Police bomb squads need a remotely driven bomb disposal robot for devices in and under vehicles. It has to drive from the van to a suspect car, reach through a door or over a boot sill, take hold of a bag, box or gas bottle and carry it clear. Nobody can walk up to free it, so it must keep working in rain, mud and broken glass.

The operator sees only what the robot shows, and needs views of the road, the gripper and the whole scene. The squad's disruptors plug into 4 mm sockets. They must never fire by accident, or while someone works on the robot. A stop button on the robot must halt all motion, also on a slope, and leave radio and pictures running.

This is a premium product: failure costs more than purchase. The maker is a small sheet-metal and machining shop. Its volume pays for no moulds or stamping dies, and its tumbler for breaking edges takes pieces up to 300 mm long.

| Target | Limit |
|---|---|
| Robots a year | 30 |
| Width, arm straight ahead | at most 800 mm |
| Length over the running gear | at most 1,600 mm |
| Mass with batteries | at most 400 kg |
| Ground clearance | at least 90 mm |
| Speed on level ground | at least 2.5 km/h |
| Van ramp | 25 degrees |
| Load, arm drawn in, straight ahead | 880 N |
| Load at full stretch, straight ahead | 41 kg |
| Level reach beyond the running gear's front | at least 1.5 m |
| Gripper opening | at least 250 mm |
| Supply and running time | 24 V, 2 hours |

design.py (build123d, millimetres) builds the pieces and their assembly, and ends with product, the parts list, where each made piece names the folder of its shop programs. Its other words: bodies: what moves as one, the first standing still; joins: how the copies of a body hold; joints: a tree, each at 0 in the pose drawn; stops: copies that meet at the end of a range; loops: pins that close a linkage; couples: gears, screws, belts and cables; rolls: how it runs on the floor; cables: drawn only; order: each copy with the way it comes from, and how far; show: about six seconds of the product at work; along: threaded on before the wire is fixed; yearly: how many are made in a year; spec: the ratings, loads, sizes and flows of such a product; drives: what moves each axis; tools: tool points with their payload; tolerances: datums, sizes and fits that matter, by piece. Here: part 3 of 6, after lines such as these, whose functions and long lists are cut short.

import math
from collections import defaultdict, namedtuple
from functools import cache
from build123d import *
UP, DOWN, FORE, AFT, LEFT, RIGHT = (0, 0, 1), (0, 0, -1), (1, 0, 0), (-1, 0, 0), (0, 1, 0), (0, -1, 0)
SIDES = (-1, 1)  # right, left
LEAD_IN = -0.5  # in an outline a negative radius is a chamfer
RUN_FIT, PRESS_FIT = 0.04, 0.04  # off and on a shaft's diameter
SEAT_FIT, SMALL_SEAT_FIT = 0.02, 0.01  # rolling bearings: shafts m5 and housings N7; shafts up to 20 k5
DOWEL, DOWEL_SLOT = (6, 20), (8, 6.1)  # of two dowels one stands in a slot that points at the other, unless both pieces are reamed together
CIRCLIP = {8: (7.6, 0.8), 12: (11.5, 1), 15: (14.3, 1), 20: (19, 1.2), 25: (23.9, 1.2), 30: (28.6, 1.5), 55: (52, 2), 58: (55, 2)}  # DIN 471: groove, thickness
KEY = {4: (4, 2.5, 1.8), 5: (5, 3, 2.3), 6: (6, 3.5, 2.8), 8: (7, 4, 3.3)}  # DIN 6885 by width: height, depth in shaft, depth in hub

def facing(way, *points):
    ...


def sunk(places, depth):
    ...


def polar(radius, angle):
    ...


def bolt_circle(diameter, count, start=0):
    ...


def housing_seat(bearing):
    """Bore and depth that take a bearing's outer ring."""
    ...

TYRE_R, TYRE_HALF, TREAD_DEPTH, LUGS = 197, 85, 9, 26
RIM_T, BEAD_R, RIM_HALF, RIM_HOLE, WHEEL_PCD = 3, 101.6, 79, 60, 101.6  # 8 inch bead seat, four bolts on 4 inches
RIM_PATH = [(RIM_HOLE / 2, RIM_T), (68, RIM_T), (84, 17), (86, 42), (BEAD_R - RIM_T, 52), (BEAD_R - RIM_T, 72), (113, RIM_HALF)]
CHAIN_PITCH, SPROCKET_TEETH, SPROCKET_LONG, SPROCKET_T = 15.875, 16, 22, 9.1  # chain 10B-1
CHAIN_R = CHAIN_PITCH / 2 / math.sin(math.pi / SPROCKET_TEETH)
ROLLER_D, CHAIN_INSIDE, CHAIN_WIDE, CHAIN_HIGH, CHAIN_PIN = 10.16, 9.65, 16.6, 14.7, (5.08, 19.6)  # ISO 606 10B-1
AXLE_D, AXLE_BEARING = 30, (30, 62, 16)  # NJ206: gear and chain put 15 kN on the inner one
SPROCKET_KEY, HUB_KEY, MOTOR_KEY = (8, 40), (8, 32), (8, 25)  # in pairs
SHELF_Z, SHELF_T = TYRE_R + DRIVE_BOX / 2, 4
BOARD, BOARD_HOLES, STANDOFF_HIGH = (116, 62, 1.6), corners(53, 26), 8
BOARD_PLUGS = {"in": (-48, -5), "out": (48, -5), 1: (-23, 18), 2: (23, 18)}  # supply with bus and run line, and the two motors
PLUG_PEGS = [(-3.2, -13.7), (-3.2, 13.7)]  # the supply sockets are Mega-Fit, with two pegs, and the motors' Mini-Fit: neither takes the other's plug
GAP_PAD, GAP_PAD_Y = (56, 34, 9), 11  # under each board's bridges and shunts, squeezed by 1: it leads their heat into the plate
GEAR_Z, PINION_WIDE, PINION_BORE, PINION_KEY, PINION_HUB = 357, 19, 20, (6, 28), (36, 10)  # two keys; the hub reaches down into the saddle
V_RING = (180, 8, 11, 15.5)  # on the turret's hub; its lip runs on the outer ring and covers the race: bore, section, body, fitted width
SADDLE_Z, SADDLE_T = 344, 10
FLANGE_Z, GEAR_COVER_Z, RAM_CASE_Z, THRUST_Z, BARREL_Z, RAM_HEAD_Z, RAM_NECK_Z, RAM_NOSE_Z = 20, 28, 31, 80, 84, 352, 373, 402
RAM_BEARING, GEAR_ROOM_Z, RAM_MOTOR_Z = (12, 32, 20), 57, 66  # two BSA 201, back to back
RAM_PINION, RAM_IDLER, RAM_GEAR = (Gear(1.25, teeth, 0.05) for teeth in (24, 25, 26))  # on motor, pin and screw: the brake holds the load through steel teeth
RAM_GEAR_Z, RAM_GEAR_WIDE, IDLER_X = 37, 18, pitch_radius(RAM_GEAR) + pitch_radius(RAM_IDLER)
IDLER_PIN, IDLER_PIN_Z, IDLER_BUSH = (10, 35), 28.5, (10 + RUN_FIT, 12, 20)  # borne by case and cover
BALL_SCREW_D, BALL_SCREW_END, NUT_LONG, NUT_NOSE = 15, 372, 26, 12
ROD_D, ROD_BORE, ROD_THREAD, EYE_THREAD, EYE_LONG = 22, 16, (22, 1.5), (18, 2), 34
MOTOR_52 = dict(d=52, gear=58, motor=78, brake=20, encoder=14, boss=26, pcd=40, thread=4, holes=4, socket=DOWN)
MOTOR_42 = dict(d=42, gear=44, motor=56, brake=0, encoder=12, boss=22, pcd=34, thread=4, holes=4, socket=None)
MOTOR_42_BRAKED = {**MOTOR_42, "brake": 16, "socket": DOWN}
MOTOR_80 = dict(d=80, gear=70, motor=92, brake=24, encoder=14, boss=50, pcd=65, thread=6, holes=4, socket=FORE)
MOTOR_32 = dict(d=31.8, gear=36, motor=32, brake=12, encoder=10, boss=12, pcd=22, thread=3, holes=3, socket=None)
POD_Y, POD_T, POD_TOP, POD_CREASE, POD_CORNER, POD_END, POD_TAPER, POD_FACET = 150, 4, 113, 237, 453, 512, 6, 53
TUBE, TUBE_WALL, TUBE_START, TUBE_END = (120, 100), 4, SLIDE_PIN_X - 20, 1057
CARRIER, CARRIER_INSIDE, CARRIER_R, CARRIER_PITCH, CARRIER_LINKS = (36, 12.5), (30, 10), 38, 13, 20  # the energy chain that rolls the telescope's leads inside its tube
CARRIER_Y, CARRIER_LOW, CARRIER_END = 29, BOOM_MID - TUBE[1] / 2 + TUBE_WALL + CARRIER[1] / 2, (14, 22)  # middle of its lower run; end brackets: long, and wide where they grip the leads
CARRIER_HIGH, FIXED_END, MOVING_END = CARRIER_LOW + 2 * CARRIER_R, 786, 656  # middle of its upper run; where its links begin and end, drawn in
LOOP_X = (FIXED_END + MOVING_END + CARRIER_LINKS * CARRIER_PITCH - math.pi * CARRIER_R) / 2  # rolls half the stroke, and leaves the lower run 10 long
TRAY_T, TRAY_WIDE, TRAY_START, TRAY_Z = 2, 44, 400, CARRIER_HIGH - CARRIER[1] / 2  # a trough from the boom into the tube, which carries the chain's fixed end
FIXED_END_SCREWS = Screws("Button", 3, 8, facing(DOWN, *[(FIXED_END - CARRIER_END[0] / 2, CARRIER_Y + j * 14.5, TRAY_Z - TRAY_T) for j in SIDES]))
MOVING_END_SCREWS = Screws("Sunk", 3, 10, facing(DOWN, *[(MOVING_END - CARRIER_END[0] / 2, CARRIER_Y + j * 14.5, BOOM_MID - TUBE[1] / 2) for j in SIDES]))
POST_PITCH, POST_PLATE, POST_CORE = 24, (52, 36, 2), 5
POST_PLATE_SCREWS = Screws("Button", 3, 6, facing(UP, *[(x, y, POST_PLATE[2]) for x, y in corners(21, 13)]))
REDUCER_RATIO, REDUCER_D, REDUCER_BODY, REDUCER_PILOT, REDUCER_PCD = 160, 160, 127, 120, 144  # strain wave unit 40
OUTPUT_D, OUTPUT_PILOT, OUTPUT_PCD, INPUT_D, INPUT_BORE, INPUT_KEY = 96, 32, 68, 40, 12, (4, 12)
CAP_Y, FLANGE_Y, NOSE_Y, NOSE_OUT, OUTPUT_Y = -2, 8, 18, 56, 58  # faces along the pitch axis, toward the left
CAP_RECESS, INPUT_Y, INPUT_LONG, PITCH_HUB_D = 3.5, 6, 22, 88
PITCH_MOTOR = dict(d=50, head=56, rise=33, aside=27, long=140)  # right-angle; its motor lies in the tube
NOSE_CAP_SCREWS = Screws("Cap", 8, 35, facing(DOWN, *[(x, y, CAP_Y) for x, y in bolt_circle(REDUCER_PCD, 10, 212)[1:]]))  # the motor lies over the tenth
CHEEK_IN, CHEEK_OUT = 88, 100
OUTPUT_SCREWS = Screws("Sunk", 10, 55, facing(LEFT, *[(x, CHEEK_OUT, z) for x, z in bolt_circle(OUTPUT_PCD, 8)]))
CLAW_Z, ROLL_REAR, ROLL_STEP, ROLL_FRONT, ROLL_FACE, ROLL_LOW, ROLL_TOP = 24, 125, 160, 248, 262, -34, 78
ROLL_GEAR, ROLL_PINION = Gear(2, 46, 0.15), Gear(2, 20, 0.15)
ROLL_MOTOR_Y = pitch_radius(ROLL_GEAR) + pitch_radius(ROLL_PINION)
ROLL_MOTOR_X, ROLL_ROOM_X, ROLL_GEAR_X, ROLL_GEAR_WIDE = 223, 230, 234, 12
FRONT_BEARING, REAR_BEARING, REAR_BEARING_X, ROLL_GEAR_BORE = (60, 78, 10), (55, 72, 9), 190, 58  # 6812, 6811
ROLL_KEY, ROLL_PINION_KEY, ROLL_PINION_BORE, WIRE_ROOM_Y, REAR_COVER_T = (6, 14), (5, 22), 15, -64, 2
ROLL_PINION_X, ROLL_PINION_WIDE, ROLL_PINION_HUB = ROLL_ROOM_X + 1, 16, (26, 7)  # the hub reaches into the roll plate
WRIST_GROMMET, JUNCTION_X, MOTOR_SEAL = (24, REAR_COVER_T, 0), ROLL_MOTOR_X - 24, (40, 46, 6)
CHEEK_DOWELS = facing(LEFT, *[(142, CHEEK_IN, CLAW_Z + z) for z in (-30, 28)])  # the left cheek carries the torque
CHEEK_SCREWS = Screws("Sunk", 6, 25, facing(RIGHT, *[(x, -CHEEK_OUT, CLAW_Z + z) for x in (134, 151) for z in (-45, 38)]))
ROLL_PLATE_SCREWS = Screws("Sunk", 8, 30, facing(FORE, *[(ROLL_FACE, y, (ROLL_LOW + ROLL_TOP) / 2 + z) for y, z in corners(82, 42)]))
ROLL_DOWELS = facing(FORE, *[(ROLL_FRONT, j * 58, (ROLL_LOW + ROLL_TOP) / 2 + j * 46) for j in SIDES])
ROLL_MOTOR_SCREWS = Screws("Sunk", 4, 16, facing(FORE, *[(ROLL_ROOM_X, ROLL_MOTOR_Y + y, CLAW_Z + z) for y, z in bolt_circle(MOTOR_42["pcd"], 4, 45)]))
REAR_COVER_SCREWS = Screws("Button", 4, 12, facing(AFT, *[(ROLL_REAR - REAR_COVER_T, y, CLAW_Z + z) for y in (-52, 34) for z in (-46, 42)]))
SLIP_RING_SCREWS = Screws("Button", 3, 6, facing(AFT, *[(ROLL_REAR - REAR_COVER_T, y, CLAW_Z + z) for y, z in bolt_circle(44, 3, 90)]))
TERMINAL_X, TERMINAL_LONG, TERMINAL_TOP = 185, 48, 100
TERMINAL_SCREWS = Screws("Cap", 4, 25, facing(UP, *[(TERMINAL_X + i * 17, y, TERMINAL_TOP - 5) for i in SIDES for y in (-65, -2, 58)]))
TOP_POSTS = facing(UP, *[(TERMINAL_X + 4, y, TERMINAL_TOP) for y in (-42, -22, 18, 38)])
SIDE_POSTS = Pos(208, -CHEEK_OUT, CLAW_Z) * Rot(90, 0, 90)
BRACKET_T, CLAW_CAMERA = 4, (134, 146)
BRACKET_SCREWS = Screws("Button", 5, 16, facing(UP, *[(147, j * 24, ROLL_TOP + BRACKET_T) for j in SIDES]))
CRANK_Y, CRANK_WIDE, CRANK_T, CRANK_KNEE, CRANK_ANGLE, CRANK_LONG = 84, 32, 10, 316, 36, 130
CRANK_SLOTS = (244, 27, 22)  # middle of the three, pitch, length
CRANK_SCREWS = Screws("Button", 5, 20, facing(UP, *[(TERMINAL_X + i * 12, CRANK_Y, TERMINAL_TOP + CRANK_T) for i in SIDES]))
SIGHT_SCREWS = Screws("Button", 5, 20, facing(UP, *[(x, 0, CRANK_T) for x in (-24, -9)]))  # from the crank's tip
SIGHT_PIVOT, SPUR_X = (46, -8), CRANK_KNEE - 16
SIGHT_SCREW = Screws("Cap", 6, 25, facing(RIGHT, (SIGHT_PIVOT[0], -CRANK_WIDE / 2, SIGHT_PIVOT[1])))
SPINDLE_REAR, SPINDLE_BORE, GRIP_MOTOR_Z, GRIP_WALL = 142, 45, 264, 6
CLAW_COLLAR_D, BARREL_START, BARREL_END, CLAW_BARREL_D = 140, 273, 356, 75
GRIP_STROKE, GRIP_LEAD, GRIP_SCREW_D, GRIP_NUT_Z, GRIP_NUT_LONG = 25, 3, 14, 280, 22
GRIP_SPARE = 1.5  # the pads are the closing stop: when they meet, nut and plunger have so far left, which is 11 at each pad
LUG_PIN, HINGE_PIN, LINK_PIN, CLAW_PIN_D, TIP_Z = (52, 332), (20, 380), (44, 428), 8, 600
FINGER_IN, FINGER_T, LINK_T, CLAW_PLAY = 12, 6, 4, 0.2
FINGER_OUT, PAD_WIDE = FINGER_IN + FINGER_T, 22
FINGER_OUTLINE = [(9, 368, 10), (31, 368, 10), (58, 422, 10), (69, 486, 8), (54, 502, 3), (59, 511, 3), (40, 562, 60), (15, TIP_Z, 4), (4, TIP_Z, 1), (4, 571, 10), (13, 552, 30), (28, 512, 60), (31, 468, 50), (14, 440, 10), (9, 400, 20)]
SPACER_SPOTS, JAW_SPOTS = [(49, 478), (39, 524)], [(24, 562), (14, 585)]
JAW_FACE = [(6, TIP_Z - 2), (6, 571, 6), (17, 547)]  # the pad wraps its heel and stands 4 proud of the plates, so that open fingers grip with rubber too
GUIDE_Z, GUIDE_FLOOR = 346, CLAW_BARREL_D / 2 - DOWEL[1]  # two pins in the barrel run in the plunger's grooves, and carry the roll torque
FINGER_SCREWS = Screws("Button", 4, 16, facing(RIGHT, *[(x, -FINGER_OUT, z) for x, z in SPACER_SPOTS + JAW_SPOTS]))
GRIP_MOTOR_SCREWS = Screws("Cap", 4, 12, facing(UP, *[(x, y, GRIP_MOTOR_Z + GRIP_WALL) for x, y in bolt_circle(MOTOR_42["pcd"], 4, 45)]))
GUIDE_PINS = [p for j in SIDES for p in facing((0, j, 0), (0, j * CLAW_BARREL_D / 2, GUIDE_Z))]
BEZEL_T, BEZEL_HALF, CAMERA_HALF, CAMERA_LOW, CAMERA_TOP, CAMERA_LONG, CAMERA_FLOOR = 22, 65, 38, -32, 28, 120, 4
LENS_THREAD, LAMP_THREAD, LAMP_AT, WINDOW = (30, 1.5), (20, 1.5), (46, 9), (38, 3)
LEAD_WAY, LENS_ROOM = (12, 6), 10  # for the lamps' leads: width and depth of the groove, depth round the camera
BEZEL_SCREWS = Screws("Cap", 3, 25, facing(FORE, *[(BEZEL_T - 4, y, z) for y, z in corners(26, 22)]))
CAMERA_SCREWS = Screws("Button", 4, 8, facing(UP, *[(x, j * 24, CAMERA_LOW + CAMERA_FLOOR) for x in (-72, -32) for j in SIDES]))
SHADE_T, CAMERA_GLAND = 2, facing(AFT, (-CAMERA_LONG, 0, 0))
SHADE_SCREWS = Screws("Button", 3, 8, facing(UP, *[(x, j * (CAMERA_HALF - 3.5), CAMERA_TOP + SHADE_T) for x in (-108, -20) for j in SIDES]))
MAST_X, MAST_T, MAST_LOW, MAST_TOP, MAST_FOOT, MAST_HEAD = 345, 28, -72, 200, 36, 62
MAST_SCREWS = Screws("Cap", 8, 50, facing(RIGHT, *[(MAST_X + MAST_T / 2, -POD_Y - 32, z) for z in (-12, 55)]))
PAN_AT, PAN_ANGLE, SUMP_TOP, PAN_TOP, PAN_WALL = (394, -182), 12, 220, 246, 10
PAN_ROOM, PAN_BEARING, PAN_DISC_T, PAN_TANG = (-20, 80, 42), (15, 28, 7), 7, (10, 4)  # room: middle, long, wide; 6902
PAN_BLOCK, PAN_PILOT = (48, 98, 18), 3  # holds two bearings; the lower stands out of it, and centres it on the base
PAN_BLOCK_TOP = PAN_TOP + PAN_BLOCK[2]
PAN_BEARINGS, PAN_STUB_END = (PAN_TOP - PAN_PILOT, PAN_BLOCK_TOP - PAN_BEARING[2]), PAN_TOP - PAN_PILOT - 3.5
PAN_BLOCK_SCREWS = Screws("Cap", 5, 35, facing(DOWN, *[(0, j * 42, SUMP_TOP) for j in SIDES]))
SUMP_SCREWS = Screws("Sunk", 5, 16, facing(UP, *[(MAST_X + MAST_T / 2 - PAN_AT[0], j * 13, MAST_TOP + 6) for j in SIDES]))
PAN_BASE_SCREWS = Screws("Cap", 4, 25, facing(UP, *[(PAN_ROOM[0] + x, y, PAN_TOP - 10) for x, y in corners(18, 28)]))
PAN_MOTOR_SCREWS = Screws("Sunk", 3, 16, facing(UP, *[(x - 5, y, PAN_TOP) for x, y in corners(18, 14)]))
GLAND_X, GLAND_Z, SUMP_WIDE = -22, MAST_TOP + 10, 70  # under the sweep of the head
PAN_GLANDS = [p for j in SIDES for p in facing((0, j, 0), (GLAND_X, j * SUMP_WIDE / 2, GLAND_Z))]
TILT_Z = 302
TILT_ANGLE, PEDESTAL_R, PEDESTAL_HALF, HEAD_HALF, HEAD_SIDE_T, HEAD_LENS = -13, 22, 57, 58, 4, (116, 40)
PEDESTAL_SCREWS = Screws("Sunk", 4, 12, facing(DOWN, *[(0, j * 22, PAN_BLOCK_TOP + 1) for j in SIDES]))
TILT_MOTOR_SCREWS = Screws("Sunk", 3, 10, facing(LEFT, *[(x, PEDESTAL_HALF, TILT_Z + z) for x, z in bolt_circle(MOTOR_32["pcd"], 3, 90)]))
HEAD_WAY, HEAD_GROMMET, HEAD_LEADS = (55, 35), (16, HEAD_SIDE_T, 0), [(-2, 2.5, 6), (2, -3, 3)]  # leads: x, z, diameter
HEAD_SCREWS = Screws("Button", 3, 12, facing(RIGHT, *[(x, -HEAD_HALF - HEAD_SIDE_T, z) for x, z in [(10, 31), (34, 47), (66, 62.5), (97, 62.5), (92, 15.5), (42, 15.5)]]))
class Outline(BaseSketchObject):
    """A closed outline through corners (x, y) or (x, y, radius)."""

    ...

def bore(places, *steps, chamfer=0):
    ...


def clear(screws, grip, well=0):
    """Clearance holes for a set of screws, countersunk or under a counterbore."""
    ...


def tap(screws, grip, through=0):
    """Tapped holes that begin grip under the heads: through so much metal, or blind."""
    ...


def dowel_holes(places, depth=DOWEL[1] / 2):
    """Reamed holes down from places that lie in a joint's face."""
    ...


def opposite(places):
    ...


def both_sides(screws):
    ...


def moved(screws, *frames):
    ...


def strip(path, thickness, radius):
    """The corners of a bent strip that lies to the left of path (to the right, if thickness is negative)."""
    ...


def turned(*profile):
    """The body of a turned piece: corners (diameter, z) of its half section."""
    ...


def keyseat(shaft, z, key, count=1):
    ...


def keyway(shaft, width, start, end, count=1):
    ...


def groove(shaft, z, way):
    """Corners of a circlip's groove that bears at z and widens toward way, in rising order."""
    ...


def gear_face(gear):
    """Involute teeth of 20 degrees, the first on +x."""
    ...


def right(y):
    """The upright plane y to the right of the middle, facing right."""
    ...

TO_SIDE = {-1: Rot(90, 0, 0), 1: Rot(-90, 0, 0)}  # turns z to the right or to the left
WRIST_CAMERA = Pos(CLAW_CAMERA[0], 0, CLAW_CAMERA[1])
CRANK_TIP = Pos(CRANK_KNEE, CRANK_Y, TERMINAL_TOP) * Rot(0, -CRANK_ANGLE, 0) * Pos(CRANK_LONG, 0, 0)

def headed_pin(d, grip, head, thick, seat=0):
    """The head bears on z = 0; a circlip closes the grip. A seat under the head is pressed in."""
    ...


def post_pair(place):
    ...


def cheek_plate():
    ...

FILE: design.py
@cache
def make_cheek_left():
    thick = CHEEK_OUT - CHEEK_IN
    with BuildPart(mode=Mode.PRIVATE) as plate:
        cheek_plate()
    with BuildPart() as cheek:
        add(plate.part.mirror(Plane.XZ))
        bore(facing(RIGHT, (0, CHEEK_IN, 0)), (OUTPUT_PILOT, thick), chamfer=0.5)
        clear(OUTPUT_SCREWS, thick)
        dowel_holes(opposite(CHEEK_DOWELS), thick)
    return cheek.part


def roll_block(start, end, half, radius):
    with BuildSketch(Plane.YZ.offset(start)) as section:
        with Locations((0, (ROLL_LOW + ROLL_TOP) / 2)):
            RectangleRounded(2 * half, ROLL_TOP - ROLL_LOW, radius)
    extrude(section.sketch, amount=end - start)


@cache
def make_roll_housing():
    with BuildPart() as housing:
        roll_block(ROLL_REAR, ROLL_STEP, CHEEK_IN, 3)
        roll_block(ROLL_STEP, ROLL_FRONT, CHEEK_OUT, 3)
        seat = REAR_BEARING_X - ROLL_REAR
        bore(facing(AFT, (ROLL_REAR, 0, CLAW_Z)), (76, seat - 3), (housing_seat(REAR_BEARING)[0], seat + REAR_BEARING[2]), (66, ROLL_FRONT - ROLL_REAR))
        bore(facing(AFT, (ROLL_REAR, ROLL_MOTOR_Y, CLAW_Z)), (46, ROLL_MOTOR_X - ROLL_REAR), (MOTOR_42["boss"], ROLL_FRONT - ROLL_REAR))
        with BuildSketch(Plane.YZ.offset(ROLL_REAR)):
            with Locations((WIRE_ROOM_Y, CLAW_Z)):
                RectangleRounded(38, 58, 11)  # room for the plugs
        extrude(amount=ROLL_MOTOR_X - ROLL_REAR, mode=Mode.SUBTRACT)
        with BuildSketch(Plane.YZ.offset(ROLL_ROOM_X)):  # room for the gears
            with Locations((0, CLAW_Z)):
                Circle(49.5)
            with Locations((ROLL_MOTOR_Y, CLAW_Z)):
                Circle(27)
        extrude(amount=ROLL_FRONT - ROLL_ROOM_X, mode=Mode.SUBTRACT)
        bore(facing(UP, (TERMINAL_X - 6, WIRE_ROOM_Y + 10, ROLL_TOP)), (10, 32))
        bore(post_pair(SIDE_POSTS), (8, 10), (7, CHEEK_OUT + WIRE_ROOM_Y))
        tap(moved(POST_PLATE_SCREWS, SIDE_POSTS), POST_PLATE[2])
        dowel_holes(ROLL_DOWELS + CHEEK_DOWELS)
        clear(ROLL_MOTOR_SCREWS, ROLL_ROOM_X - ROLL_MOTOR_X)
        tap(both_sides(CHEEK_SCREWS), CHEEK_OUT - CHEEK_IN)
        tap(ROLL_PLATE_SCREWS, ROLL_FACE - ROLL_FRONT)
        tap(REAR_COVER_SCREWS, REAR_COVER_T)
        tap(TERMINAL_SCREWS, TERMINAL_TOP - 5 - ROLL_TOP)
        tap(BRACKET_SCREWS, BRACKET_T)
    return housing.part


@cache
def make_roll_plate():
    with BuildPart() as plate:
        roll_block(ROLL_FRONT, ROLL_FACE, CHEEK_OUT, 3)
        bore(facing(FORE, (ROLL_FACE, 0, CLAW_Z)), housing_seat(FRONT_BEARING), (73, ROLL_FACE - ROLL_FRONT), chamfer=0.5)
        bore(facing(AFT, (ROLL_FRONT, ROLL_MOTOR_Y, CLAW_Z)), (ROLL_PINION_HUB[0] + 4, 10))  # room for the pinion's hub and circlip
        dowel_holes(opposite(ROLL_DOWELS), ROLL_FACE - ROLL_FRONT)
        clear(ROLL_PLATE_SCREWS, ROLL_FACE - ROLL_FRONT)
    return plate.part


@cache
def make_wrist_cover():
    with BuildPart() as cover:
        with BuildSketch(Plane.YZ.offset(ROLL_REAR)):
            Outline((1 - CHEEK_IN, ROLL_LOW + 1, 3), (43, ROLL_LOW + 1, 3), (43, ROLL_TOP - 2, 3), (1 - CHEEK_IN, ROLL_TOP - 2, 3))
            with Locations((0, CLAW_Z), (WIRE_ROOM_Y, CLAW_Z)):
                Circle(WRIST_GROMMET[0] / 2, mode=Mode.SUBTRACT)
        extrude(amount=-REAR_COVER_T)
        clear(REAR_COVER_SCREWS, REAR_COVER_T)
        clear(SLIP_RING_SCREWS, REAR_COVER_T)
    return cover.part


@cache
def make_terminal_box():
    with BuildPart() as box:
        with BuildSketch(Plane.XY.offset(ROLL_TOP)):
            with Locations((TERMINAL_X, 12)):
                RectangleRounded(TERMINAL_LONG, 170, 4)
        extrude(amount=TERMINAL_TOP - ROLL_TOP)
        with BuildSketch(Plane.XY.offset(ROLL_TOP)):
            with Locations((TERMINAL_X, -4)):
                RectangleRounded(24, 110, 6)
        extrude(amount=TERMINAL_TOP - ROLL_TOP - 5, mode=Mode.SUBTRACT)
        bore(TOP_POSTS, (8, 5))
        clear(TERMINAL_SCREWS, TERMINAL_TOP - ROLL_TOP, well=5)
        tap(CRANK_SCREWS, CRANK_T)
    return box.part


@cache
def make_camera_bracket():
    web, shelf = ROLL_REAR - 2, CLAW_CAMERA[1] + CAMERA_LOW - BRACKET_T
    with BuildPart() as bracket:
        with BuildSketch(Plane.XZ):
            Outline(*strip([(50, shelf), (web, shelf), (web, ROLL_TOP), (ROLL_STEP - 1, ROLL_TOP)], BRACKET_T, BRACKET_T))
        extrude(amount=CAMERA_HALF - 3, both=True)
        clear(BRACKET_SCREWS, BRACKET_T)
        tap(moved(CAMERA_SCREWS, WRIST_CAMERA), CAMERA_FLOOR, through=BRACKET_T)
    return bracket.part


@cache
def make_crank():
    run, rise = polar(CRANK_LONG, CRANK_ANGLE)
    with BuildPart() as crank:  # carries the sight beside the claw
        with BuildSketch(right(-CRANK_Y)):
            Outline(*strip([(TERMINAL_X - TERMINAL_LONG / 2, TERMINAL_TOP), (CRANK_KNEE, TERMINAL_TOP), (CRANK_KNEE + run, TERMINAL_TOP + rise)], CRANK_T, 20))
        extrude(amount=CRANK_WIDE / 2, both=True)
        with BuildSketch(Plane.XY.offset(TERMINAL_TOP)):
            with Locations((CRANK_SLOTS[0], CRANK_Y)), GridLocations(CRANK_SLOTS[1], 0, 3, 1):
                SlotOverall(CRANK_SLOTS[2], 12)
        extrude(amount=CRANK_T, mode=Mode.SUBTRACT)
        with BuildSketch(Plane(CRANK_TIP)):
            with Locations((-68, 0)):
                SlotOverall(54, 12)
        extrude(amount=CRANK_T, mode=Mode.SUBTRACT)
        bore(facing(UP, (SPUR_X, CRANK_Y, TERMINAL_TOP + CRANK_T)), (6, CRANK_T))
        clear(CRANK_SCREWS, CRANK_T)
        clear(moved(SIGHT_SCREWS, CRANK_TIP), CRANK_T)
    return crank.part


@cache
def make_spur():
    with BuildPart() as spur:  # guards the claw's links
        turned((0, -64), (9, -64, -2), (9, 0), (4.5, 0), (4.5, 1.5), (6, 1.5), (6, CRANK_T, -0.8), (0, CRANK_T))
    return spur.part


@cache
def make_sight_block():
    x, z = SIGHT_PIVOT
    with BuildPart() as block:
        with BuildSketch(Plane.XZ):
            Outline((-32, 0), (-32, -20, 4), (23, -60, 4), (41, -46, 4), (20, -22, 7), (x + 13, z - 13, 12), (x + 13, z + 8, 8))
        extrude(amount=CRANK_WIDE / 2, both=True)
        with BuildSketch(Plane.XZ):
            with Locations((x - 18, 0)):
                RectangleRounded(60, 56, 7, align=(Align.MIN, Align.CENTER))
        extrude(amount=-CRANK_WIDE, mode=Mode.SUBTRACT)
        tap(SIGHT_SCREWS, CRANK_T)
        clear(SIGHT_SCREW, CRANK_WIDE)
    return block.part


@cache
def make_sight():
    with BuildPart() as sight:
        with BuildSketch(Plane.XZ):
            Outline((-12, -12, 11), (16, -12, 7), (58, -34, 3), (84, -8, 3), (26, 54, 3), (8, 44, 3), (8, 12, 7), (-12, 12, 11))
        extrude(amount=-CRANK_WIDE / 2 - 4)
        tap(SIGHT_SCREW._replace(places=facing(RIGHT, (0, -CRANK_WIDE / 2, 0))), CRANK_WIDE / 2)
    return sight.part


# ================================================================ claw
@cache
def make_spindle():
    rear, front, seat, wall = REAR_BEARING[0] + SEAT_FIT, FRONT_BEARING[0] + SEAT_FIT, ROLL_GEAR_BORE - RUN_FIT, GRIP_MOTOR_Z + GRIP_WALL
    with BuildPart() as spindle:
        turned((SPINDLE_BORE, SPINDLE_REAR, LEAD_IN), (rear, SPINDLE_REAR, -1), *groove(rear, REAR_BEARING_X, -1), (rear, ROLL_ROOM_X - 3), (seat, ROLL_ROOM_X - 3, LEAD_IN), *groove(seat, ROLL_GEAR_X, -1),
               (seat, ROLL_FACE - FRONT_BEARING[2]), (front, ROLL_FACE - FRONT_BEARING[2], LEAD_IN), (front, BARREL_START), (CLAW_BARREL_D, BARREL_START), (CLAW_BARREL_D, BARREL_END, -2),
               (SPINDLE_BORE, BARREL_END, LEAD_IN), (SPINDLE_BORE, wall), (24, wall), (24, GRIP_MOTOR_Z), (SPINDLE_BORE, GRIP_MOTOR_Z))
        keyseat(ROLL_GEAR_BORE, ROLL_GEAR_X + 9, ROLL_KEY)
        clear(GRIP_MOTOR_SCREWS, GRIP_WALL)
        dowel_holes(GUIDE_PINS, (CLAW_BARREL_D - SPINDLE_BORE) / 2 + 1)
    return spindle.part


@cache
def make_claw_lug():
    x, z = LUG_PIN
    with BuildPart() as lug:
        with BuildSketch(Plane.XY.offset(z - 16)):
            Outline((20, -FINGER_OUT), (x + 10, -FINGER_OUT, 2), (x + 10, FINGER_OUT, 2), (20, FINGER_OUT))
            Circle(CLAW_BARREL_D / 2, mode=Mode.SUBTRACT)
        extrude(amount=30)
        bore(facing(RIGHT, (x, -FINGER_OUT, z)), (CLAW_PIN_D, 2 * FINGER_OUT))
    return lug.part


@cache
def make_claw_collar():
    d = FRONT_BEARING[0] + SEAT_FIT + RUN_FIT
    with BuildPart() as collar:  # keeps dirt off the front bearing
        turned((d, ROLL_FACE, LEAD_IN), (65, ROLL_FACE), (65, ROLL_FACE + 2), (CLAW_COLLAR_D, ROLL_FACE + 2, -1), (CLAW_COLLAR_D, BARREL_START, -2), (d, BARREL_START, LEAD_IN))
    return collar.part


@cache
def make_roll_gear():
    end = ROLL_FACE - FRONT_BEARING[2]
    with BuildPart() as gear:
        extrude(Pos(0, 0, ROLL_GEAR_X) * gear_face(ROLL_GEAR), amount=ROLL_GEAR_WIDE)
        turned((0, ROLL_GEAR_X), (70, ROLL_GEAR_X), (70, end - 2), (65, end), (0, end))
        bore(facing(UP, (0, 0, end)), (ROLL_GEAR_BORE, end - ROLL_GEAR_X), chamfer=0.5)
        keyway(ROLL_GEAR_BORE, ROLL_KEY[0], ROLL_GEAR_X, end)
    return gear.part


@cache
def make_roll_pinion():
    d, long = ROLL_PINION_HUB[0], ROLL_PINION_WIDE + ROLL_PINION_HUB[1]
    with BuildPart() as pinion:
        extrude(gear_face(ROLL_PINION), amount=ROLL_PINION_WIDE)
        turned((0, 0), (d, 0), (d, long, LEAD_IN), (0, long))
        bore(facing(DOWN, (0, 0, 0)), (ROLL_PINION_BORE, long), chamfer=0.5)
        keyway(ROLL_PINION_BORE, ROLL_PINION_KEY[0], 0, long)
    return pinion.part


@cache
def make_plunger():
    d, neck, end, half = SPINDLE_BORE - 0.08, BARREL_END + GRIP_SPARE + 0.5, HINGE_PIN[1] + 10, FINGER_IN - CLAW_PLAY
    with BuildPart() as plunger:
        turned((0, GRIP_NUT_Z), (d, GRIP_NUT_Z, -1), (d, neck), (60, neck, LEAD_IN), (60, end, -4), (0, end))
        bore(facing(DOWN, (0, 0, GRIP_NUT_Z)), (ROD_THREAD[0], GRIP_NUT_LONG + 3), (ROD_THREAD[0] - ROD_THREAD[1], GRIP_NUT_LONG + GRIP_STROKE + 7))
        with Locations(*[(0, j * (half + 15), neck + 2) for j in SIDES]):
            Box(70, 30, 40, align=(Align.CENTER, Align.CENTER, Align.MIN), mode=Mode.SUBTRACT)
        bore(facing(RIGHT, *[(i * HINGE_PIN[0], -half, HINGE_PIN[1]) for i in SIDES]), (CLAW_PIN_D, 2 * half))
        for j in SIDES:
            with BuildSketch(right(j * (GUIDE_FLOOR - 0.5))):
                with Locations((0, GUIDE_Z - GRIP_STROKE / 2)):
                    SlotCenterToCenter(GRIP_STROKE + 2 * GRIP_SPARE + 1, DOWEL[0] + 0.1, rotation=90)
            extrude(amount=j * 8, mode=Mode.SUBTRACT)
    return plunger.part


@cache
def make_finger_plate():
    with BuildPart() as plate:
        with BuildSketch(right(FINGER_IN)):
            Outline(*FINGER_OUTLINE)
        extrude(amount=FINGER_T)
        bore(facing(RIGHT, *[(x, -FINGER_OUT, z) for x, z in (HINGE_PIN, LINK_PIN)]), (CLAW_PIN_D, FINGER_T), chamfer=0.3)
        clear(FINGER_SCREWS, FINGER_T)
    return plate.part


@cache
def make_finger_spacer():
    with BuildPart() as spacer:
        turned((FINGER_SCREWS.d, -FINGER_IN), (10, -FINGER_IN, LEAD_IN), (10, FINGER_IN, LEAD_IN), (FINGER_SCREWS.d, FINGER_IN))
    return spacer.part


@cache
def make_jaw():
    with BuildPart() as jaw:
        with BuildSketch(Plane.XZ):
            Outline(*JAW_FACE, (37, 556, 4), (16, TIP_Z - 2, 3))
        extrude(amount=FINGER_IN, both=True)
        bore(facing(RIGHT, *[(x, -FINGER_IN, z) for x, z in JAW_SPOTS]), (FINGER_SCREWS.d, 2 * FINGER_IN))
    return jaw.part


@cache
def make_jaw_pad():
    with BuildPart() as pad:
        with BuildSketch(Plane.XZ):
            Outline(*JAW_FACE, (11.7, 544.6, 1), (0, 569.7, 12), (0, TIP_Z - 2, 1))
        extrude(amount=PAD_WIDE / 2, both=True)
    return pad.part


@cache
def make_claw_link():
    plane = right(FINGER_OUT + CLAW_PLAY)
    with BuildPart() as link:
        with BuildSketch(plane):
            SlotCenterPoint((Vector(LUG_PIN) + Vector(LINK_PIN)) / 2, LINK_PIN, 20)
        extrude(amount=LINK_T)
        bore([plane.location * Pos(*spot, LINK_T) for spot in (LUG_PIN, LINK_PIN)], (CLAW_PIN_D, LINK_T))
    return link.part


LINK_OUT = FINGER_OUT + CLAW_PLAY + LINK_T


@cache
def make_link_pin():
    return headed_pin(CLAW_PIN_D, 2 * LINK_OUT, 16, 3, LINK_T)


@cache
def make_finger_pin():
    return headed_pin(CLAW_PIN_D, 2 * FINGER_OUT, 16, 3)


# ================================================================ cameras and mast
@cache
def make_bezel():
    low, wing = CAMERA_LOW + 1, LAMP_AT[1] - 19
    half = [(CAMERA_HALF - 3, low, 4), (CAMERA_HALF - 3, wing, 5), (BEZEL_HALF, wing, 9), (BEZEL_HALF, CAMERA_TOP, 9)]
    with BuildPart() as bezel:
        with BuildSketch(Plane.YZ):
            Outline(*half, *[(-y, z, r) for y, z, r in half[::-1]])
        extrude(amount=BEZEL_T)
        with BuildSketch(Plane.YZ):
            with Locations((0, LAMP_AT[1])):
                SlotCenterToCenter(2 * LAMP_AT[0], LEAD_WAY[0])
        extrude(amount=LEAD_WAY[1], mode=Mode.SUBTRACT)
        bore(facing(FORE, (BEZEL_T, 0, 0)), (WINDOW[0] + 2, WINDOW[1] + 2), (LENS_THREAD[0], BEZEL_T), chamfer=1.5)
        bore(facing(FORE, *[(BEZEL_T, j * LAMP_AT[0], LAMP_AT[1]) for j in SIDES]), (26, 4), (LAMP_THREAD[0], BEZEL_T), chamfer=1)
        clear(BEZEL_SCREWS, BEZEL_T, well=4)
    return bezel.part


@cache
def make_camera_housing():
    with BuildPart() as housing:
        with BuildSketch(Plane.XY.offset(CAMERA_LOW)):
            Outline((0, -CAMERA_HALF), (0, CAMERA_HALF), (-CAMERA_LONG, CAMERA_HALF, 5), (-CAMERA_LONG, -CAMERA_HALF, 5))
        extrude(amount=CAMERA_TOP - CAMERA_LOW)
        with BuildSketch(Plane.XY.offset(CAMERA_LOW + CAMERA_FLOOR)):
            with Locations((-CAMERA_LONG / 2 - 4, 0)):
                RectangleRounded(CAMERA_LONG - 16, 2 * CAMERA_HALF - 14, 9)
        extrude(amount=CAMERA_TOP - CAMERA_LOW, mode=Mode.SUBTRACT)
        bore(facing(FORE, (0, 0, 0)), (44, 12))
        bore(CAMERA_GLAND, (12, 4))
        clear(CAMERA_SCREWS, CAMERA_FLOOR)
        tap(BEZEL_SCREWS, BEZEL_T - 4)
        tap(SHADE_SCREWS, SHADE_T)
    return housing.part


@cache
def make_sunshade():
    with BuildPart() as shade:
        with BuildSketch(Plane.XY.offset(CAMERA_TOP)):
            Outline((0, -CAMERA_HALF), (0, CAMERA_HALF), (-CAMERA_LONG, CAMERA_HALF, 5), (-CAMERA_LONG, -CAMERA_HALF, 5))
        extrude(amount=SHADE_T)
        clear(SHADE_SCREWS, SHADE_T)
    return shade.part


def mast_edge(z, wall=0):
    """The mast's outer edge at height z, or a line so far inside it."""
    return wall - POD_Y - MAST_FOOT - (MAST_HEAD - MAST_FOOT) * (z - MAST_LOW) / (MAST_TOP - MAST_LOW)


@cache
def make_mast():
    with BuildPart() as mast:
        with BuildSketch(Plane.YZ.offset(MAST_X)):
            Outline((-POD_Y, MAST_LOW, 4), (-POD_Y, MAST_TOP), (mast_edge(MAST_TOP), MAST_TOP), (mast_edge(MAST_LOW), MAST_LOW, 4))
            with Locations(*[((mast_edge(z) - POD_Y) / 2, z) for z in (84, 124, 164)]):
                Circle(11, mode=Mode.SUBTRACT)
        extrude(amount=MAST_T)
        with BuildSketch(Plane.YZ.offset(MAST_X)):
            for low, high in [(MAST_LOW + 6, -24), (0, 43), (68, MAST_TOP - 20)]:
                Outline((-POD_Y - 6, low, 6), (-POD_Y - 6, high, 6), (mast_edge(high, 6), high, 6), (mast_edge(low, 6), low, 6))
        extrude(amount=MAST_T - 5, mode=Mode.SUBTRACT)
        clear(MAST_SCREWS, 32, well=20)
        tap(moved(SUMP_SCREWS, Pos(*PAN_AT)), 6)
    return mast.part


def pan_box(low, high, long, wide, rear=5, front=5):
    """rear, front: the radii of its corners."""
    with BuildSketch(Plane.XY.offset(low)) as plan:
        with Locations((PAN_ROOM[0], 0)):
            Outline((-long / 2, -wide / 2, rear), (long / 2, -wide / 2, front), (long / 2, wide / 2, front), (-long / 2, wide / 2, rear))
    return extrude(plan.sketch, amount=high - low, mode=Mode.PRIVATE)


@cache
def make_pan_sump():
    with BuildPart() as sump:
        add(pan_box(MAST_TOP, SUMP_TOP, PAN_ROOM[1] + 8, SUMP_WIDE, 22))
        add(pan_box(MAST_TOP + 6, SUMP_TOP, *PAN_ROOM[1:]), mode=Mode.SUBTRACT)
        bore(PAN_GLANDS, (12, (SUMP_WIDE - PAN_ROOM[2]) / 2))
        clear(SUMP_SCREWS, 6)
        tap(PAN_BASE_SCREWS, PAN_TOP - 10 - SUMP_TOP)
    return sump.part


@cache
def make_pan_base():
    with BuildPart() as base:  # round behind, so that the head pans all the way while it looks down
        add(pan_box(SUMP_TOP, PAN_TOP, PAN_ROOM[1] + 12, 110, 46, 8))
        add(pan_box(SUMP_TOP, PAN_TOP - PAN_WALL, *PAN_ROOM[1:]), mode=Mode.SUBTRACT)
        bore(facing(UP, (0, 0, PAN_TOP)), (PAN_BEARING[1], PAN_PILOT + 0.2), (24, PAN_WALL), chamfer=0.5)
        clear(PAN_MOTOR_SCREWS, PAN_WALL)
        clear(PAN_BASE_SCREWS, PAN_TOP - SUMP_TOP, well=10)
        clear(PAN_BLOCK_SCREWS, PAN_TOP - SUMP_TOP)
    return base.part


@cache
def make_pan_block():
    seat, wide = housing_seat(PAN_BEARING)
    with BuildPart() as block:
        with BuildSketch(Plane.XY.offset(PAN_TOP)):
            RectangleRounded(*PAN_BLOCK[:2], 22)
        extrude(amount=PAN_BLOCK[2])
        bore(facing(UP, (0, 0, PAN_BLOCK_TOP)), (seat, wide), (24, PAN_BLOCK[2]), chamfer=0.5)
        bore(facing(DOWN, (0, 0, PAN_TOP)), (seat, wide - PAN_PILOT), chamfer=0.5)
        tap(PAN_BLOCK_SCREWS, PAN_TOP - SUMP_TOP, through=PAN_BLOCK[2])
    return block.part


@cache
def make_pan_disc():
    d, low, top = PAN_BEARING[0] + SMALL_SEAT_FIT, PAN_BLOCK_TOP + 1, PAN_BLOCK_TOP + PAN_DISC_T
    with BuildPart() as disc:  # its shoulder and a circlip hold both bearings
        turned((0, PAN_STUB_END), (d, PAN_STUB_END, LEAD_IN), *groove(d, PAN_BEARINGS[0], -1), (d, PAN_BLOCK_TOP), (18, PAN_BLOCK_TOP), (18, low), (70, low, LEAD_IN), (70, top, LEAD_IN), (0, top))
        with BuildSketch(Plane.XY.offset(PAN_STUB_END)):
            SlotOverall(*PAN_TANG)  # takes the motor's tang
        extrude(amount=6, mode=Mode.SUBTRACT)
        clear(PEDESTAL_SCREWS, PAN_DISC_T - 1)
    return disc.part


@cache
def make_pedestal():
    low, top = PAN_BLOCK_TOP + PAN_DISC_T, TILT_Z + PEDESTAL_R
    with BuildPart() as pedestal:
        with BuildSketch(Plane.XZ):
            Outline((-PEDESTAL_R, low), (PEDESTAL_R, low), (PEDESTAL_R, top, PEDESTAL_R), (-PEDESTAL_R, top, PEDESTAL_R))
        extrude(amount=PEDESTAL_HALF, both=True)
        bore(facing(RIGHT, (0, -PEDESTAL_HALF, TILT_Z)), (32, 2 * PEDESTAL_HALF - 6), (MOTOR_32["boss"], 2 * PEDESTAL_HALF), chamfer=0.5)
        bore(facing(FORE, (PEDESTAL_R, -43, TILT_Z)), (6, PEDESTAL_R))  # the motor's lead
        clear(TILT_MOTOR_SCREWS, 6)
        tap(PEDESTAL_SCREWS, PAN_DISC_T - 1)
    return pedestal.part


@cache
def make_trunnion():
    d, flange = 32 + PRESS_FIT, HEAD_HALF - PEDESTAL_HALF - 0.2
    with BuildPart() as trunnion:
        turned((9, -10), (d, -10, LEAD_IN), (d, 0), (38, 0), (38, flange), (15.8, flange), (15.8, HEAD_SIDE_T + 3, LEAD_IN), (9, HEAD_SIDE_T + 3, LEAD_IN))
    return trunnion.part


@cache
def make_head_frame():
    x, z = HEAD_LENS
    top = z + CAMERA_TOP
    with BuildPart() as frame:
        with BuildSketch(Plane.XZ):
            Outline((-12, 24, 1), (22, 24, 9), (30, 10, 3), (x, 10), (x, top), (56, top, 20))
            Outline((42, 21, 9), (x - 12, 21, 9), (x - 12, top - 11, 9), (59, top - 11, 12), (32, 39, 9), mode=Mode.SUBTRACT)
        extrude(amount=HEAD_HALF, both=True)
        bore(facing(FORE, (x, 0, z)), (40, LENS_ROOM), (34, 22))
        tap(moved(BEZEL_SCREWS, Pos(x, 0, z)), BEZEL_T - 4)
        tap(both_sides(HEAD_SCREWS), HEAD_SIDE_T)
    return frame.part


def head_side():
    x, z = HEAD_LENS
    with BuildSketch(right(HEAD_HALF)) as side:
        Outline((-33, 9, 4), (-27, -13, 4), (26, -13, 4), (36, 8, 6), (x, 8), (x, z + CAMERA_TOP), (56, z + CAMERA_TOP, 20))
    extrude(side.sketch, amount=HEAD_SIDE_T)
    clear(HEAD_SCREWS, HEAD_SIDE_T)


@cache
def make_head_side_right():
    with BuildPart() as side:
        head_side()
        bore(facing(RIGHT, (0, -HEAD_HALF - HEAD_SIDE_T, 0)), (16, HEAD_SIDE_T))
    return side.part


@cache
def make_head_side_left():
    with BuildPart() as side:
        head_side()
        bore(facing(RIGHT, (HEAD_WAY[0], -HEAD_HALF - HEAD_SIDE_T, HEAD_WAY[1])), (HEAD_GROMMET[0], HEAD_SIDE_T))
        with BuildSketch(right(HEAD_HALF)):
            Circle(4.1)
            Rectangle(10, 6.1, mode=Mode.INTERSECT)  # takes the tilt motor's two flats
        extrude(amount=HEAD_SIDE_T, mode=Mode.SUBTRACT)
    return side.part


@cache
def make_bridge_board():
    with BuildPart() as board:  # two current-limited H-bridges with brake outputs on an RS-485 bus; lacquered against damp
        with BuildSketch():
            Rectangle(*BOARD[:2])
            with Locations(*BOARD_HOLES):
                Circle(1.6, mode=Mode.SUBTRACT)
            with Locations(BOARD_PLUGS["in"], BOARD_PLUGS["out"]), Locations(*PLUG_PEGS):
                Circle(1.5, mode=Mode.SUBTRACT)
        extrude(amount=BOARD[2])
    return board.part


# ================================================================ bought parts
STANDARD = {"Cap": "ISO4762", "Button": "ISO7380", "Sunk": "ISO10642", "Hex": "ISO4017"}
CAP_HEAD, BUTTON_HEAD = {3: 5.5, 4: 7, 5: 8.5, 6: 10, 8: 13, 10: 16, 12: 18}, {3: 5.7, 4: 7.6, 5: 9.5, 6: 10.5, 8: 14}
HEX_HEAD = {10: (16, 6.4), 12: (18, 7.5)}
CIRCLIP_SHAPE = {8: (3.2, 1.5, 1.2, 2.4, 1.8), 12: (3.3, 1.8, 1.7, 3.4, 3.3), 15: (3.6, 2.2, 1.7, 3.4, 3.4), 20: (4, 2.6, 2, 4, 4), 25: (4.4, 3, 2, 4, 4.2), 30: (5, 3.5, 2, 4, 4.2), 55: (7.2, 5.4, 2.5, 5, 6.3), 58: (7.3, 5.6, 2.5, 5, 6.3)}  # lug, back, hole, lug's width, gap
BEARINGS = {"NJ206": AXLE_BEARING, "BSA201": RAM_BEARING, "6812": FRONT_BEARING, "6811": REAR_BEARING, "6902": PAN_BEARING}
HUB_SEAL, ROD_WIPER, ROD_BUSH = (35, 62, 7), (ROD_D, 28, 4), (ROD_D, 25, 12)
RAM_GEAR_TOP, D_SHAFT, D_FLAT = THRUST_Z - RAM_BEARING[2], 10, 4
CAMERA_BODY, ANTENNA_LONG, SPEAKER_HIGH, WARNING_DEEP = 60, 342, 125, 30
STOP_HIGH, STOP_DEEP, BATTERY_FUSE = 39, 47, (22, 20, 12)


def hexagon(across_flats, z, high, mode=Mode.ADD):
    with BuildSketch(Plane.XY.offset(z)) as flats:
        RegularPolygon(across_flats / 2, 6, major_radius=False)
    extrude(flats.sketch, amount=high, mode=mode)


def round_part(*profile):
    with BuildPart() as part:
        turned(*profile)
    return part.part


@cache
def make_screw(head, d, length):
    shank = [(0, -length), (d, -length, -0.1 * d)]
    with BuildPart() as screw:
        if head == "Cap":
            turned(*shank, (d, 0), (CAP_HEAD[d], 0), (CAP_HEAD[d], d, -0.1 * d), (0, d))
            hexagon(0.8 * d, d, -0.55 * d, Mode.SUBTRACT)
        elif head == "Button":
            turned(*shank, (d, 0), (BUTTON_HEAD[d], 0), (BUTTON_HEAD[d], 0.1 * d), (1.4 * d, 0.55 * d, 0.8 * d), (0, 0.55 * d))
            hexagon(0.6 * d, 0.55 * d, -0.35 * d, Mode.SUBTRACT)
        elif head == "Sunk":
            turned(*shank, (d, -0.62 * d), (2.24 * d, 0), (0, 0))
            hexagon(0.6 * d, 0, -0.4 * d, Mode.SUBTRACT)
        else:
            turned(*shank, (d, 0), (0, 0))
            hexagon(HEX_HEAD[d][0], 0, HEX_HEAD[d][1])
    return screw.part


@cache
def make_nut(d, across_flats, high, collar=0):
    with BuildPart() as nut:
        hexagon(across_flats, 0, high)
        if collar:
            turned((0, high), (across_flats - 0.8, high), (across_flats - 0.8, high + collar, -0.9), (0, high + collar))
        bore(facing(DOWN, (0, 0, 0)), (d, high + collar))
    return nut.part


@cache
def make_standoff():
    with BuildPart() as standoff:
        hexagon(5.5, 0, STANDOFF_HIGH)
        turned((0, -SHELF_T), (3, -SHELF_T, -0.3), (3, 0), (0, 0))
        bore(facing(UP, (0, 0, STANDOFF_HIGH)), (3, 6))
    return standoff.part


@cache
def make_gap_pad():
    with BuildPart() as pad:
        Box(*GAP_PAD, align=(Align.CENTER, Align.CENTER, Align.MIN))
    return pad.part


@cache
def make_washer(bore, outer, thick):
    return round_part((bore, 0), (outer, 0), (outer, thick), (bore, thick))


@cache
def make_dowel(d, long):
    return round_part((0, 0), (d, 0, -d / 10), (d, long, -d / 10), (0, long))

@cache
def make_circlip(d):
    inner, (lug, back, hole, wide, gap) = CIRCLIP[d][0] / 2, CIRCLIP_SHAPE[d]
    across = (gap + wide) / 2
    with BuildPart() as clip:
        with BuildSketch() as flat:
            with Locations((0, 0.2 * back)):
                Circle(inner + 0.8 * back)
            with Locations(*[(i * across, -0.6 * inner) for i in SIDES]):
                Rectangle(wide, inner + lug, align=(Align.CENTER, Align.MAX))
            Circle(inner + lug, mode=Mode.INTERSECT)
            Circle(inner, mode=Mode.SUBTRACT)
            Rectangle(gap, inner + 2 * lug, align=(Align.CENTER, Align.MAX), mode=Mode.SUBTRACT)
            fillet(flat.vertices(), 0.15 * back)
            with Locations(*[(i * across, -math.sqrt((inner + lug - hole) ** 2 - across ** 2)) for i in SIDES]):
                Circle(hole / 2, mode=Mode.SUBTRACT)
        extrude(amount=CIRCLIP[d][1])
    return clip.part


@cache
def make_key(width, length):
    with BuildPart() as key:
        with BuildSketch():
            SlotOverall(length, width)
        extrude(amount=KEY[width][0])
        chamfer(key.edges().filter_by(Plane.XY), 0.3 if width > 4 else 0.2)
    return key.part


@cache
def make_inner_ring(number):
    d, outer, wide = BEARINGS[number]
    race = d + 0.32 * (outer - d)
    return round_part((d, 0, -0.3), (race, 0), (race, wide), (d, wide, -0.3))


@cache
def make_outer_ring(number):
    d, outer, wide = BEARINGS[number]
    race, lip = d + 0.32 * (outer - d) + 0.1, outer - 0.3 * (outer - d)
    return round_part((race, 0.5), (lip, 0.5), (lip, 0), (outer, 0, -0.3), (outer, wide, -0.3), (lip, wide), (lip, wide - 0.5), (race, wide - 0.5))


@cache
def make_bush(d, outer, length, flange=0):
    wall = (outer - d) / 2
    collar = [(outer, 0), (flange, 0), (flange, wall), (d, wall)] if flange else [(outer, 0), (d, 0)]
    end = (wall if flange else 0) - length
    return round_part((d, end), (outer, end, -0.3), *collar)


@cache
def make_seal(d, outer, wide):
    """The air side lies on z = 0."""
    case = [(0.93, 0), (1, 0.1), (1, 0.9), (0.93, 1), (0.76, 1), (0.72, 0.95), (0.72, 0.28)]
    lip = [(0.3, 0.28), (0.25, 0.42), (0.3, 0.56), (0.4, 0.62), (0.4, 0.7), (0.3, 0.76), (0.36, 0.8), (0.36, 0.88), (0.3, 0.95), (0.23, 0.95), (0, 0.72), (0.205, 0.28), (0.22, 0)]
    return round_part(*[(d + a * (outer - d), b * wide) for a, b in case], *[(d + 2 * a * wide, b * wide) for a, b in lip])


@cache
def make_v_ring():
    """The face that its lip presses on lies on z = 0; it is stretched over the hub."""
    d, section, body, wide = V_RING
    heel, inner, out = wide - body, d - 4, d + 2 * section
    return round_part((inner, heel - 1), (d, heel - 1.5), (out, -0.3), (out + 1, 0.9), (d + 5, heel), (out, heel + 1), (out, heel + 4), (d + section, wide), (inner, wide))


@cache
def make_tyre():
    (tip, heel), crown = strip(RIM_PATH, -RIM_T, 6)[len(RIM_PATH):][:2], TYRE_R - TREAD_DEPTH
    half = [(heel[0] - 0.1, heel[1], 6), tip[:2], (121, TYRE_HALF - 5, 8), (146, TYRE_HALF, 60), (crown - 11, TYRE_HALF - 12, 26), (crown, 22)]
    cross = [(-10, -20), (-4, -20), (0, -11), (4, -20), (10, -20), (4, -4), (4, 4), (10, 20), (4, 20), (0, 11), (-4, 20), (-10, 20), (-4, 4), (-4, -4)]
    shoulder = [(154, 76), (158, TYRE_HALF + 1), (TYRE_R - 26, TYRE_HALF - 2), (TYRE_R - 14, 73), (TYRE_R - 8, 58), (164, 58)]
    with BuildPart() as tyre:
        with BuildSketch(Plane.XZ):
            Outline(*half, *[(p[0], -p[1], *p[2:]) for p in half[::-1]])
        revolve(axis=Axis.Z)
        with BuildPart(mode=Mode.PRIVATE) as lugs:
            for j in SIDES:
                for z, lean, turn in ((15, 0, j), (44, 12, -j)):
                    with BuildSketch(Plane(Rot(0, 0, turn * 90 / LUGS) * Pos(TYRE_R - 0.2 - lean / 2.5, 0, j * z) * Rot(0, 90 - j * lean, 90))):
                        Outline(*cross)
                    extrude(amount=-TREAD_DEPTH - 4)
                with BuildSketch(Plane.XZ.rotated((0, 0, j * 90 / LUGS))):
                    Outline(*[(r, j * z) for r, z in shoulder])
                extrude(amount=8.5, both=True)
        with PolarLocations(0, LUGS, start_angle=180 / LUGS):
            add(lugs.part)
    return tyre.part


@cache
def make_sprocket():
    seat = ROLLER_D / 2 + 0.1
    with BuildPart() as sprocket:
        with BuildSketch():
            Circle(CHAIN_R + 3.5)
            with PolarLocations(CHAIN_R, SPROCKET_TEETH):
                Outline((5, -seat - 2.5), (5, seat + 2.5), (-seat, seat - 0.5, 4.4), (-seat, 0.5 - seat, 4.4), mode=Mode.SUBTRACT)
                Circle(seat, mode=Mode.SUBTRACT)
        extrude(amount=SPROCKET_T)
        turned((0, 0), (46, 0), (46, SPROCKET_LONG, -3), (0, SPROCKET_LONG))
        bore(facing(DOWN, (0, 0, 0)), (AXLE_D, SPROCKET_LONG), chamfer=0.5)
        keyway(AXLE_D, SPROCKET_KEY[0], 0, SPROCKET_LONG, 2)
    return sprocket.part


@cache
def make_chain(span):
    run, step = round(span / CHAIN_PITCH), 360 / SPROCKET_TEETH
    half = [(span / 2 - k * CHAIN_PITCH, -CHAIN_R) for k in range(run)] + [(x - span / 2, y) for k in range(SPROCKET_TEETH // 2) for x, y in [polar(CHAIN_R, -90 - k * step)]]
    with BuildPart() as chain:  # the link plates drawn as two bands
        for way in SIDES:
            with BuildSketch(Plane.XY.offset(way * CHAIN_INSIDE / 2)):
                SlotCenterToCenter(span, 2 * CHAIN_R + CHAIN_HIGH)
                SlotCenterToCenter(span, 2 * CHAIN_R - CHAIN_HIGH, mode=Mode.SUBTRACT)
            extrude(amount=way * (CHAIN_WIDE - CHAIN_INSIDE) / 2)
        with Locations(*half, *[(-x, -y) for x, y in half]):
            Cylinder(ROLLER_D / 2, CHAIN_INSIDE)
            Cylinder(CHAIN_PIN[0] / 2, CHAIN_PIN[1])
    return chain.part


def carrier_bracket(x, z, screws, grip):
    """An end of the energy chain, aft of x: it grips the leads, and has two threaded inserts."""
    with BuildSketch(Plane.YZ.offset(x)) as section:
        with Locations((CARRIER_Y, z)):
            Rectangle(*CARRIER)
            Rectangle(CARRIER_END[1], CARRIER_INSIDE[1], mode=Mode.SUBTRACT)
    extrude(section.sketch, amount=-CARRIER_END[0])
    bore(sunk(screws.places, grip), (screws.d, 8))


@cache
def make_carrier_end():
    with BuildPart() as end:
        carrier_bracket(FIXED_END, CARRIER_HIGH, FIXED_END_SCREWS, TRAY_T)
    return end.part


@cache
def make_carrier():
    with BuildPart() as chain:  # its links are drawn as one hollow band, as they lie with the telescope drawn in
        for (wide, high), mode in ((CARRIER, Mode.ADD), (CARRIER_INSIDE, Mode.SUBTRACT)):
            outer, inner, middle = CARRIER_R + high / 2, CARRIER_R - high / 2, CARRIER_LOW + CARRIER_R
            with BuildSketch(right(-CARRIER_Y)):
                with Locations((0, middle)):
                    Outline((FIXED_END, outer), (LOOP_X + outer, outer, outer), (LOOP_X + outer, -outer, outer), (MOVING_END, -outer),
                            (MOVING_END, -inner), (LOOP_X + inner, -inner, inner), (LOOP_X + inner, inner, inner), (FIXED_END, inner))
            extrude(amount=wide / 2, both=True, mode=mode)
        carrier_bracket(MOVING_END, CARRIER_LOW, MOVING_END_SCREWS, TUBE_WALL)
    return chain.part


def d_flat(low, high):
    with Locations((D_FLAT, 0, low)):
        Box(D_SHAFT, 2 * D_SHAFT, high - low, align=(Align.MIN, Align.CENTER, Align.MIN), mode=Mode.SUBTRACT)


@cache
def make_ram_gear(teeth):
    with BuildPart() as gear:
        extrude(Pos(0, 0, RAM_GEAR_Z) * gear_face(teeth), amount=RAM_GEAR_WIDE)
        turned((0, RAM_GEAR_Z), (18, RAM_GEAR_Z), (18, RAM_GEAR_TOP), (0, RAM_GEAR_TOP))
        with BuildSketch(Plane.XY.offset(RAM_GEAR_Z)):
            Circle(D_SHAFT / 2)
            with Locations((D_FLAT, 0)):
                Rectangle(D_SHAFT, D_SHAFT, align=(Align.MIN, Align.CENTER), mode=Mode.SUBTRACT)
        extrude(amount=RAM_GEAR_TOP - RAM_GEAR_Z, mode=Mode.SUBTRACT)
    return gear.part


@cache
def make_ram_idler():
    low, top = RAM_CASE_Z + 0.2, GEAR_ROOM_Z - 0.2
    with BuildPart() as idler:
        extrude(Pos(0, 0, RAM_GEAR_Z) * gear_face(RAM_IDLER), amount=RAM_GEAR_WIDE)
        turned((0, low), (18, low), (18, top), (0, top))
        bore(facing(UP, (0, 0, top)), (IDLER_BUSH[1], top - low), chamfer=0.3)
    return idler.part


def gear_shaft(*rest):
    with BuildPart() as shaft:
        turned((0, RAM_GEAR_Z - 5), (8, RAM_GEAR_Z - 5, LEAD_IN), (8, RAM_GEAR_Z + 1), (D_SHAFT, RAM_GEAR_Z + 1), (D_SHAFT, RAM_GEAR_TOP), (RAM_BEARING[0], RAM_GEAR_TOP), *rest)
        d_flat(RAM_GEAR_Z, RAM_GEAR_TOP)
    return shaft.part


@cache
def make_ball_screw():
    return gear_shaft((RAM_BEARING[0], THRUST_Z), (BALL_SCREW_D, THRUST_Z), (BALL_SCREW_D, BALL_SCREW_END, -1), (0, BALL_SCREW_END))


@cache
def make_ball_nut():
    d, seat = BALL_SCREW_D + 0.1, BARREL_Z + NUT_LONG
    return round_part((d, BARREL_Z), (32, BARREL_Z), (32, seat), (ROD_THREAD[0], seat), (ROD_THREAD[0], seat + NUT_NOSE, -1), (d, seat + NUT_NOSE))


def motor_long(size):
    return size["gear"] + size["motor"] + size["brake"] + size["encoder"]


def motor_holes(size):
    return bolt_circle(size["pcd"], size["holes"], 45 if size["holes"] == 4 else 90)


def gearmotor(size):
    """The face lies on z = 0 and the shaft points up; behind the gearbox follow motor, brake and encoder, with a socket in its end or side, or a flying lead."""
    d, long, joint = size["d"], motor_long(size), -size["gear"] - size["motor"]
    with BuildPart() as motor:
        turned((0, -long), (d - 4, -long, -1), (d - 4, joint), (d - 1, joint), (d - 1, -size["gear"]), (d, -size["gear"]), (d, 0, LEAD_IN), (size["boss"] - RUN_FIT, 0), (size["boss"] - RUN_FIT, 2, -0.3), (0, 2))
        bore(facing(UP, *[(x, y, 0) for x, y in motor_holes(size)]), (size["thread"], 3 * size["thread"]))
        if size["socket"]:
            bore(facing(size["socket"], (0, 0, -long) if size["socket"] == DOWN else (d / 2 - 2, 0, 8 - long)), (10, 6))
    return motor.part


@cache
def make_motor(d):
    return gearmotor(next(size for size in (MOTOR_32, MOTOR_42, MOTOR_52, MOTOR_80) if size["d"] == d))


@cache
def make_roll_motor():
    return gearmotor(MOTOR_42_BRAKED)


@cache
def make_ram_motor_shaft():
    return gear_shaft((RAM_BEARING[0], RAM_MOTOR_Z - 2.1), (0, RAM_MOTOR_Z - 2.1))


def keyed_shaft(d, start, long, key, count=1, circlip=False):
    """A motor's shaft with a seat of this length behind a shoulder; a circlip's groove may follow the seat."""
    seat, end = d - RUN_FIT, start + long + 3 * circlip
    with BuildPart() as shaft:
        turned((0, 2.1), (d + 4, 2.1), (d + 4, start), (seat, start), *(groove(seat, start + long, 1) if circlip else []), (seat, end, LEAD_IN), (0, end))
        keyseat(d, start + long / 2, key, count)
    return shaft.part


PINION_SEAT = (GEAR_Z - PINION_HUB[1] - SADDLE_Z, PINION_HUB[1] + PINION_WIDE)  # from the motor's face: start, length
ROLL_PINION_SEAT = (ROLL_PINION_X - ROLL_MOTOR_X, ROLL_PINION_WIDE + ROLL_PINION_HUB[1])


@cache
def make_turret_motor_shaft():
    return keyed_shaft(PINION_BORE, *PINION_SEAT, PINION_KEY, 2, circlip=True)


@cache
def make_roll_motor_shaft():
    return keyed_shaft(ROLL_PINION_BORE, *ROLL_PINION_SEAT, ROLL_PINION_KEY, circlip=True)


def tang_shaft(d, start, neck, end, tang):
    with BuildPart() as shaft:
        turned((0, start), (d, start), (d, neck), (0, neck))
        with BuildSketch(Plane.XY.offset(neck)):
            SlotOverall(*(size - RUN_FIT for size in tang))
        extrude(amount=end - neck)
    return shaft.part


@cache
def make_pitch_motor():
    d, head, rise, aside, long = PITCH_MOTOR.values()
    boss = MOTOR_52["boss"] - RUN_FIT
    with BuildPart() as motor:
        with BuildSketch():
            Outline((-head / 2, head / 2, 12), (-head / 2, -rise - d / 2, 4), (head / 2, -rise - d / 2, 12), (head / 2, head / 2, 12))
        extrude(amount=-aside - d / 2)
        turned((0, 0), (boss, 0), (boss, 2, -0.3), (0, 2))
        with BuildSketch(Plane.YZ.offset(4 - head / 2)):
            with Locations((-rise, -aside)):
                Circle(d / 2 - 0.5)
        extrude(amount=head / 2 - 4 - long)
        bore(facing(UP, *[(x, y, 0) for x, y in motor_holes(MOTOR_52)]), (MOTOR_52["thread"], 3 * MOTOR_52["thread"]))
        bore(facing(AFT, (-long, -rise, -aside)), (10, 6))
    return motor.part


@cache
def make_pitch_motor_shaft():
    return keyed_shaft(INPUT_BORE, INPUT_Y - CAP_Y, INPUT_LONG, INPUT_KEY)


REDUCER_WALL = 34
OUTPUT_HOLES = sunk(moved(OUTPUT_SCREWS, TO_SIDE[1].inverse()).places, CHEEK_OUT - OUTPUT_Y)


@cache
def make_reducer_case():
    pilot, body, start = REDUCER_PILOT - RUN_FIT, REDUCER_BODY - RUN_FIT, FLANGE_Y - 3
    with BuildPart() as case:  # the circular spline, with the outer ring of the output's crossed roller bearing
        turned((INPUT_D + 0.1, start), (pilot, start, LEAD_IN), (pilot, FLANGE_Y), (REDUCER_D, FLANGE_Y, LEAD_IN), (REDUCER_D, NOSE_Y, LEAD_IN), (body, NOSE_Y), (body, NOSE_OUT, LEAD_IN),
               (OUTPUT_D + 0.1, NOSE_OUT), (OUTPUT_D + 0.1, REDUCER_WALL), (INPUT_D + 0.1, REDUCER_WALL))
        clear(NOSE_CAP_SCREWS, NOSE_Y - CAP_Y)
    return case.part


@cache
def make_reducer_output():
    with BuildPart() as output:
        turned((0, REDUCER_WALL + 0.1), (OUTPUT_D, REDUCER_WALL + 0.1), (OUTPUT_D, OUTPUT_Y, LEAD_IN), (0, OUTPUT_Y))
        bore(facing(UP, (0, 0, OUTPUT_Y)), (OUTPUT_PILOT, 6), chamfer=0.5)
        bore(OUTPUT_HOLES, (OUTPUT_SCREWS.d, 17))
    return output.part
